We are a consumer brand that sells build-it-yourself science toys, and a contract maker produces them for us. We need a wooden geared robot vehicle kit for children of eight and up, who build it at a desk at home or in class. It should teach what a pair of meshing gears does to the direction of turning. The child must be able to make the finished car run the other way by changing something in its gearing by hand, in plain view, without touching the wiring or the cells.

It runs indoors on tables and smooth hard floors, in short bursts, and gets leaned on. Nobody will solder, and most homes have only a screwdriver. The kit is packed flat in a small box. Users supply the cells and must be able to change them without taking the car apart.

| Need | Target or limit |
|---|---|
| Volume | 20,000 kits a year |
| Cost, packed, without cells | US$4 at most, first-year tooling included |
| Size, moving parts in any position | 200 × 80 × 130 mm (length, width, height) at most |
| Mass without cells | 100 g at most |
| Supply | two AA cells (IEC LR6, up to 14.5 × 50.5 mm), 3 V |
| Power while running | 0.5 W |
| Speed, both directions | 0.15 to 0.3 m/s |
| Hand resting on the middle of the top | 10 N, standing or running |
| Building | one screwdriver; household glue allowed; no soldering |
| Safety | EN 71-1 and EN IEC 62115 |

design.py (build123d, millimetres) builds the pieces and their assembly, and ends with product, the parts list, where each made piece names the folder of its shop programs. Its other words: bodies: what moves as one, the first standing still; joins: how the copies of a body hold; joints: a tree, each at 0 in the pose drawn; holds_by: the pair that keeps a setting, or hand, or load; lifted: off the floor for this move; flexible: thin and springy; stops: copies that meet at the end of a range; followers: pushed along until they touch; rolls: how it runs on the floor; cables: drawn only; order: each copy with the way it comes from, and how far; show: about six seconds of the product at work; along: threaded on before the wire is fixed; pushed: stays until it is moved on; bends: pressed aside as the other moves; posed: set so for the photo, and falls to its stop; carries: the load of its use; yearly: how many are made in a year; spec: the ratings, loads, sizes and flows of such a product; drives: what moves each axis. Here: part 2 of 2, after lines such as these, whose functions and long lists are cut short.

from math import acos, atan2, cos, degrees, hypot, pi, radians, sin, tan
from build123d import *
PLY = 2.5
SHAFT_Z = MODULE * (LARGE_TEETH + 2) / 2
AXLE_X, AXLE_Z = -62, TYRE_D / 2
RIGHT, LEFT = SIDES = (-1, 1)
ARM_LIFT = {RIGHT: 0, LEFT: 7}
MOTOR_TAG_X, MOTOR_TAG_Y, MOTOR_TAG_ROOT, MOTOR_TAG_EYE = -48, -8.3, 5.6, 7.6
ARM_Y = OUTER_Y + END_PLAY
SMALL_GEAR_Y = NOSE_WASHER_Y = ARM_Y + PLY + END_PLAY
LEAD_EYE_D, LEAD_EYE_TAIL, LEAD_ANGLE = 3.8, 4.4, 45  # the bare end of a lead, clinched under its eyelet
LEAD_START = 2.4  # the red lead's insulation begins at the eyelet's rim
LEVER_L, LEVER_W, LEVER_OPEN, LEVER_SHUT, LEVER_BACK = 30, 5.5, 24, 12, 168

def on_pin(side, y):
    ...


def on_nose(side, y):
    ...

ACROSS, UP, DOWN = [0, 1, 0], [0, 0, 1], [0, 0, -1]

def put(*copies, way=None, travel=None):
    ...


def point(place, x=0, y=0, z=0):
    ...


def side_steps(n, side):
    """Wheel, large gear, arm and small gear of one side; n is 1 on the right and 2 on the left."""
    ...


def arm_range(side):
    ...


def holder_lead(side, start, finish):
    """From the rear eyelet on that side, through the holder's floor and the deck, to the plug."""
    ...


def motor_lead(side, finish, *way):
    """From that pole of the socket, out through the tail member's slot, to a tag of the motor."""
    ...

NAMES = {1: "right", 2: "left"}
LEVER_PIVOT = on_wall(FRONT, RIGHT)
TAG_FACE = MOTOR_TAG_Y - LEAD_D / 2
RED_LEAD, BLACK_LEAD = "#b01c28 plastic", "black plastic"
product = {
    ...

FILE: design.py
    "joins": [
        *[[piece, f"Side plate-{n}", "press"] for piece in ("Cross member-1", "Tail member-1", "Deck-1") for n in NAMES],
        ["Deck pad-1", "Deck-1", "glue"],
        ["Deck pad-2", "Deck pad-1", "glue"],
        *[[f"Collar-{n}", "Nose rod-1", "press"] for n in NAMES],
        *[[f"Collar-{n + 2}", f"Gear pin-{n}", "press"] for n in NAMES],
        *[[f"Wheel hub-{n}", "Rear axle-1", "press"] for n in NAMES],
        *[[f"Tyre-{n}", f"Wheel hub-{n}", "press"] for n in NAMES],
        *[[f"{piece}-{n}", "Battery holder-1", "stake"] for piece in ("Plus eyelet", "Spring eyelet") for n in NAMES],
        ["Lead socket-1", "Tail member-1", "press"],
        ["Lead plug-1", "Lead socket-1", "press"],
    ],
    "joints": [
        {"name": "drive", "type": "hinge", "on": "frame", "moves": "drive shaft", "at": [0, 0, SHAFT_Z], "axis": ACROSS},
        {"name": "rear axle", "type": "hinge", "on": "frame", "moves": "rear wheels", "at": [AXLE_X, 0, AXLE_Z], "axis": ACROSS},
        *[{"name": f"{name} arm", "type": "hinge", "on": "frame", "moves": f"{name} arm", "at": point(on_nose(side, ARM_Y + PLY / 2)), "axis": ACROSS,
           "range": arm_range(side), "lifted": True, "holds_by": "hand", "posed": ARM_LIFT[side] > 0} for name, side in zip(NAMES.values(), SIDES)],
        *[{"name": f"{name} gear", "type": "hinge", "on": f"{name} arm", "moves": f"{name} gear", "at": point(on_pin(side, SMALL_GEAR_Y + PLY)), "axis": ACROSS}
          for name, side in zip(NAMES.values(), SIDES)],
        {"name": "switch", "type": "hinge", "on": "frame", "moves": "lever", "at": point(LEVER_PIVOT), "axis": list(-LEVER_PIVOT.z_axis.direction),
         "range": [LEVER_SHUT - LEVER_OPEN, LEVER_BACK - LEVER_OPEN], "holds_by": ["Plus eyelet-1", "Switch lever-1"]},
    ],
    "stops": [
        *[{"joint": f"{name} arm", "at": at, "between": [f"Small gear ply-{n + 2}", f"Large gear outer-{n}"]}
          for (n, name), side in zip(NAMES.items(), SIDES) for at in arm_range(side)],
        {"joint": "switch", "at": LEVER_SHUT - LEVER_OPEN, "between": ["Switch lever-1", "Switch contact-1"]},
        {"joint": "switch", "at": LEVER_BACK - LEVER_OPEN, "between": ["Switch lever-1", "Battery holder-1"]},
    ],
    # Each small gear is free on its pin. The large gear's teeth turn it at 28:24, and it rolls out of mesh as its arm lifts.
    "followers": [{"joint": f"{name} gear", "between": [f"Small gear ply-{n + 2}", f"Large gear outer-{n}"], "pushed": True} for n, name in NAMES.items()],
    # The jaw is slack while the switch is open; shut, it presses on the blade with 2.3 N, and 2 N at the lever's tip snap it over the pip.
    "bends": [["Switch contact-1", "Switch lever-1"]],
    "carries": [{"on": ["Battery holder-1"], "newtons": 0.5}],  # two alkaline cells
    "drives": [{"joint": "drive", "by": ["Gearbox-1", "Output shaft-1"], "rated": 0.015, "peak": 0.04, "speed": 600, "brake": False}],
    "rolls": {"along": [1, 0, 0], "wheels": [["drive", "Large gear outer-1"], ["rear axle", "Tyre-1"]], "driven_by": "drive"},
    # One rail: 3 V from two AA cells that the user fits, 0.15 A running and 1 A stalled, on 26 AWG leads and a 2 A plug; no board, sensor or fuse.
    # The holder comes with the plug crimped on its leads and the motor with the socket on its own, so nothing is soldered in the car.
    # The contact springs stand at their free length; a cell shortens each by 4.7 to 6, to 3 to 3.9 N.
    # Left cell plus > eyelet > red lead > plug and socket > motor > socket and plug > black lead > spring > right cell minus;
    # right cell plus > eyelet > switch lever > switch contact > spring > left cell minus. Raising the lever stops the motor.
    "cables": [
        holder_lead(LEFT, LEAD_START, RED_LEAD),
        holder_lead(RIGHT, LEAD_EYE_TAIL, BLACK_LEAD),
        motor_lead(LEFT, RED_LEAD, ([-54, -2, 13.3], [0.7, -1, 0]), ([-52, -7.5, 19], UP),
                   ([MOTOR_TAG_X, TAG_FACE, SHAFT_Z + MOTOR_TAG_EYE], [1, 0, 0.3])),
        motor_lead(RIGHT, BLACK_LEAD, ([-55.5, -2, 11.5], [1, -0.4, -1.2]), ([-51, -6, 8.5], [0.7, -1, 0]),
                   ([MOTOR_TAG_X, TAG_FACE, SHAFT_Z - MOTOR_TAG_EYE], UP)),
    ],
    "order": [
        put("Side plate-2"),
        put("Cross member-1", "Tail member-1", way=(0, RIGHT, 0), travel=6),
        put("Gearbox-1", "Output shaft-1", "Motor can-1", "Motor cap-1", "Motor strap-1", "Motor tag-1", "Motor tag-2", way=(0, RIGHT, 0), travel=15),
        put("Side plate-1", way=(0, RIGHT, 0), travel=12),
        put("Motor bolt-1", way=(0, LEFT, 0), travel=38),
        put("Lock washer-1", way=(0, RIGHT, 0), travel=12),
        put("Nut-1", way=(0, RIGHT, 0), travel=12),
        put("Lead socket-1", way=UP, travel=10),
        {"group": "deck", "steps": [put("Deck-1"), put("Deck pad-1", way=DOWN, travel=5), put("Deck pad-2", way=DOWN, travel=5)]},
        put("@deck", way=UP, travel=10),
        put("Battery holder-1", "Switch lever-1", "Switch contact-1",
            *[f"{piece}-{n}" for piece in ("Lead eye", "Contact spring", "Spring eyelet", "Plus eyelet") for n in NAMES], way=UP, travel=10),
        put("Long screw-3", "Long screw-4", way=UP, travel=20),
        put("Lead plug-1", way=UP, travel=6),
        put("Rear axle-1", way=(0, RIGHT, 0), travel=36),
        put("Nose rod-1", way=(0, RIGHT, 0), travel=42),
        *side_steps(1, RIGHT),
        *side_steps(2, LEFT),
    ],
    "show": [
        {"move": {"switch": 66, "left arm": -ARM_LIFT[LEFT]}, "seconds": 0.4},
        {"move": {"switch": LEVER_SHUT - LEVER_OPEN}, "seconds": 0.5},
        {"move": {"drive": 1080}, "seconds": 2, "steady": True},
        {"move": {"switch": 66}, "seconds": 0.5},
        {"move": {"right arm": 158}, "seconds": 0.8},
        {"move": {"left arm": 158 - ARM_LIFT[LEFT]}, "seconds": 0.8},
        {"move": {"right arm": 0, "left arm": 0, "switch": 0}, "seconds": 1.2},
    ],
    "spec": {"grams": 75, "volts": 3, "watts": 0.5, "size": [138, 53, 69]},
}
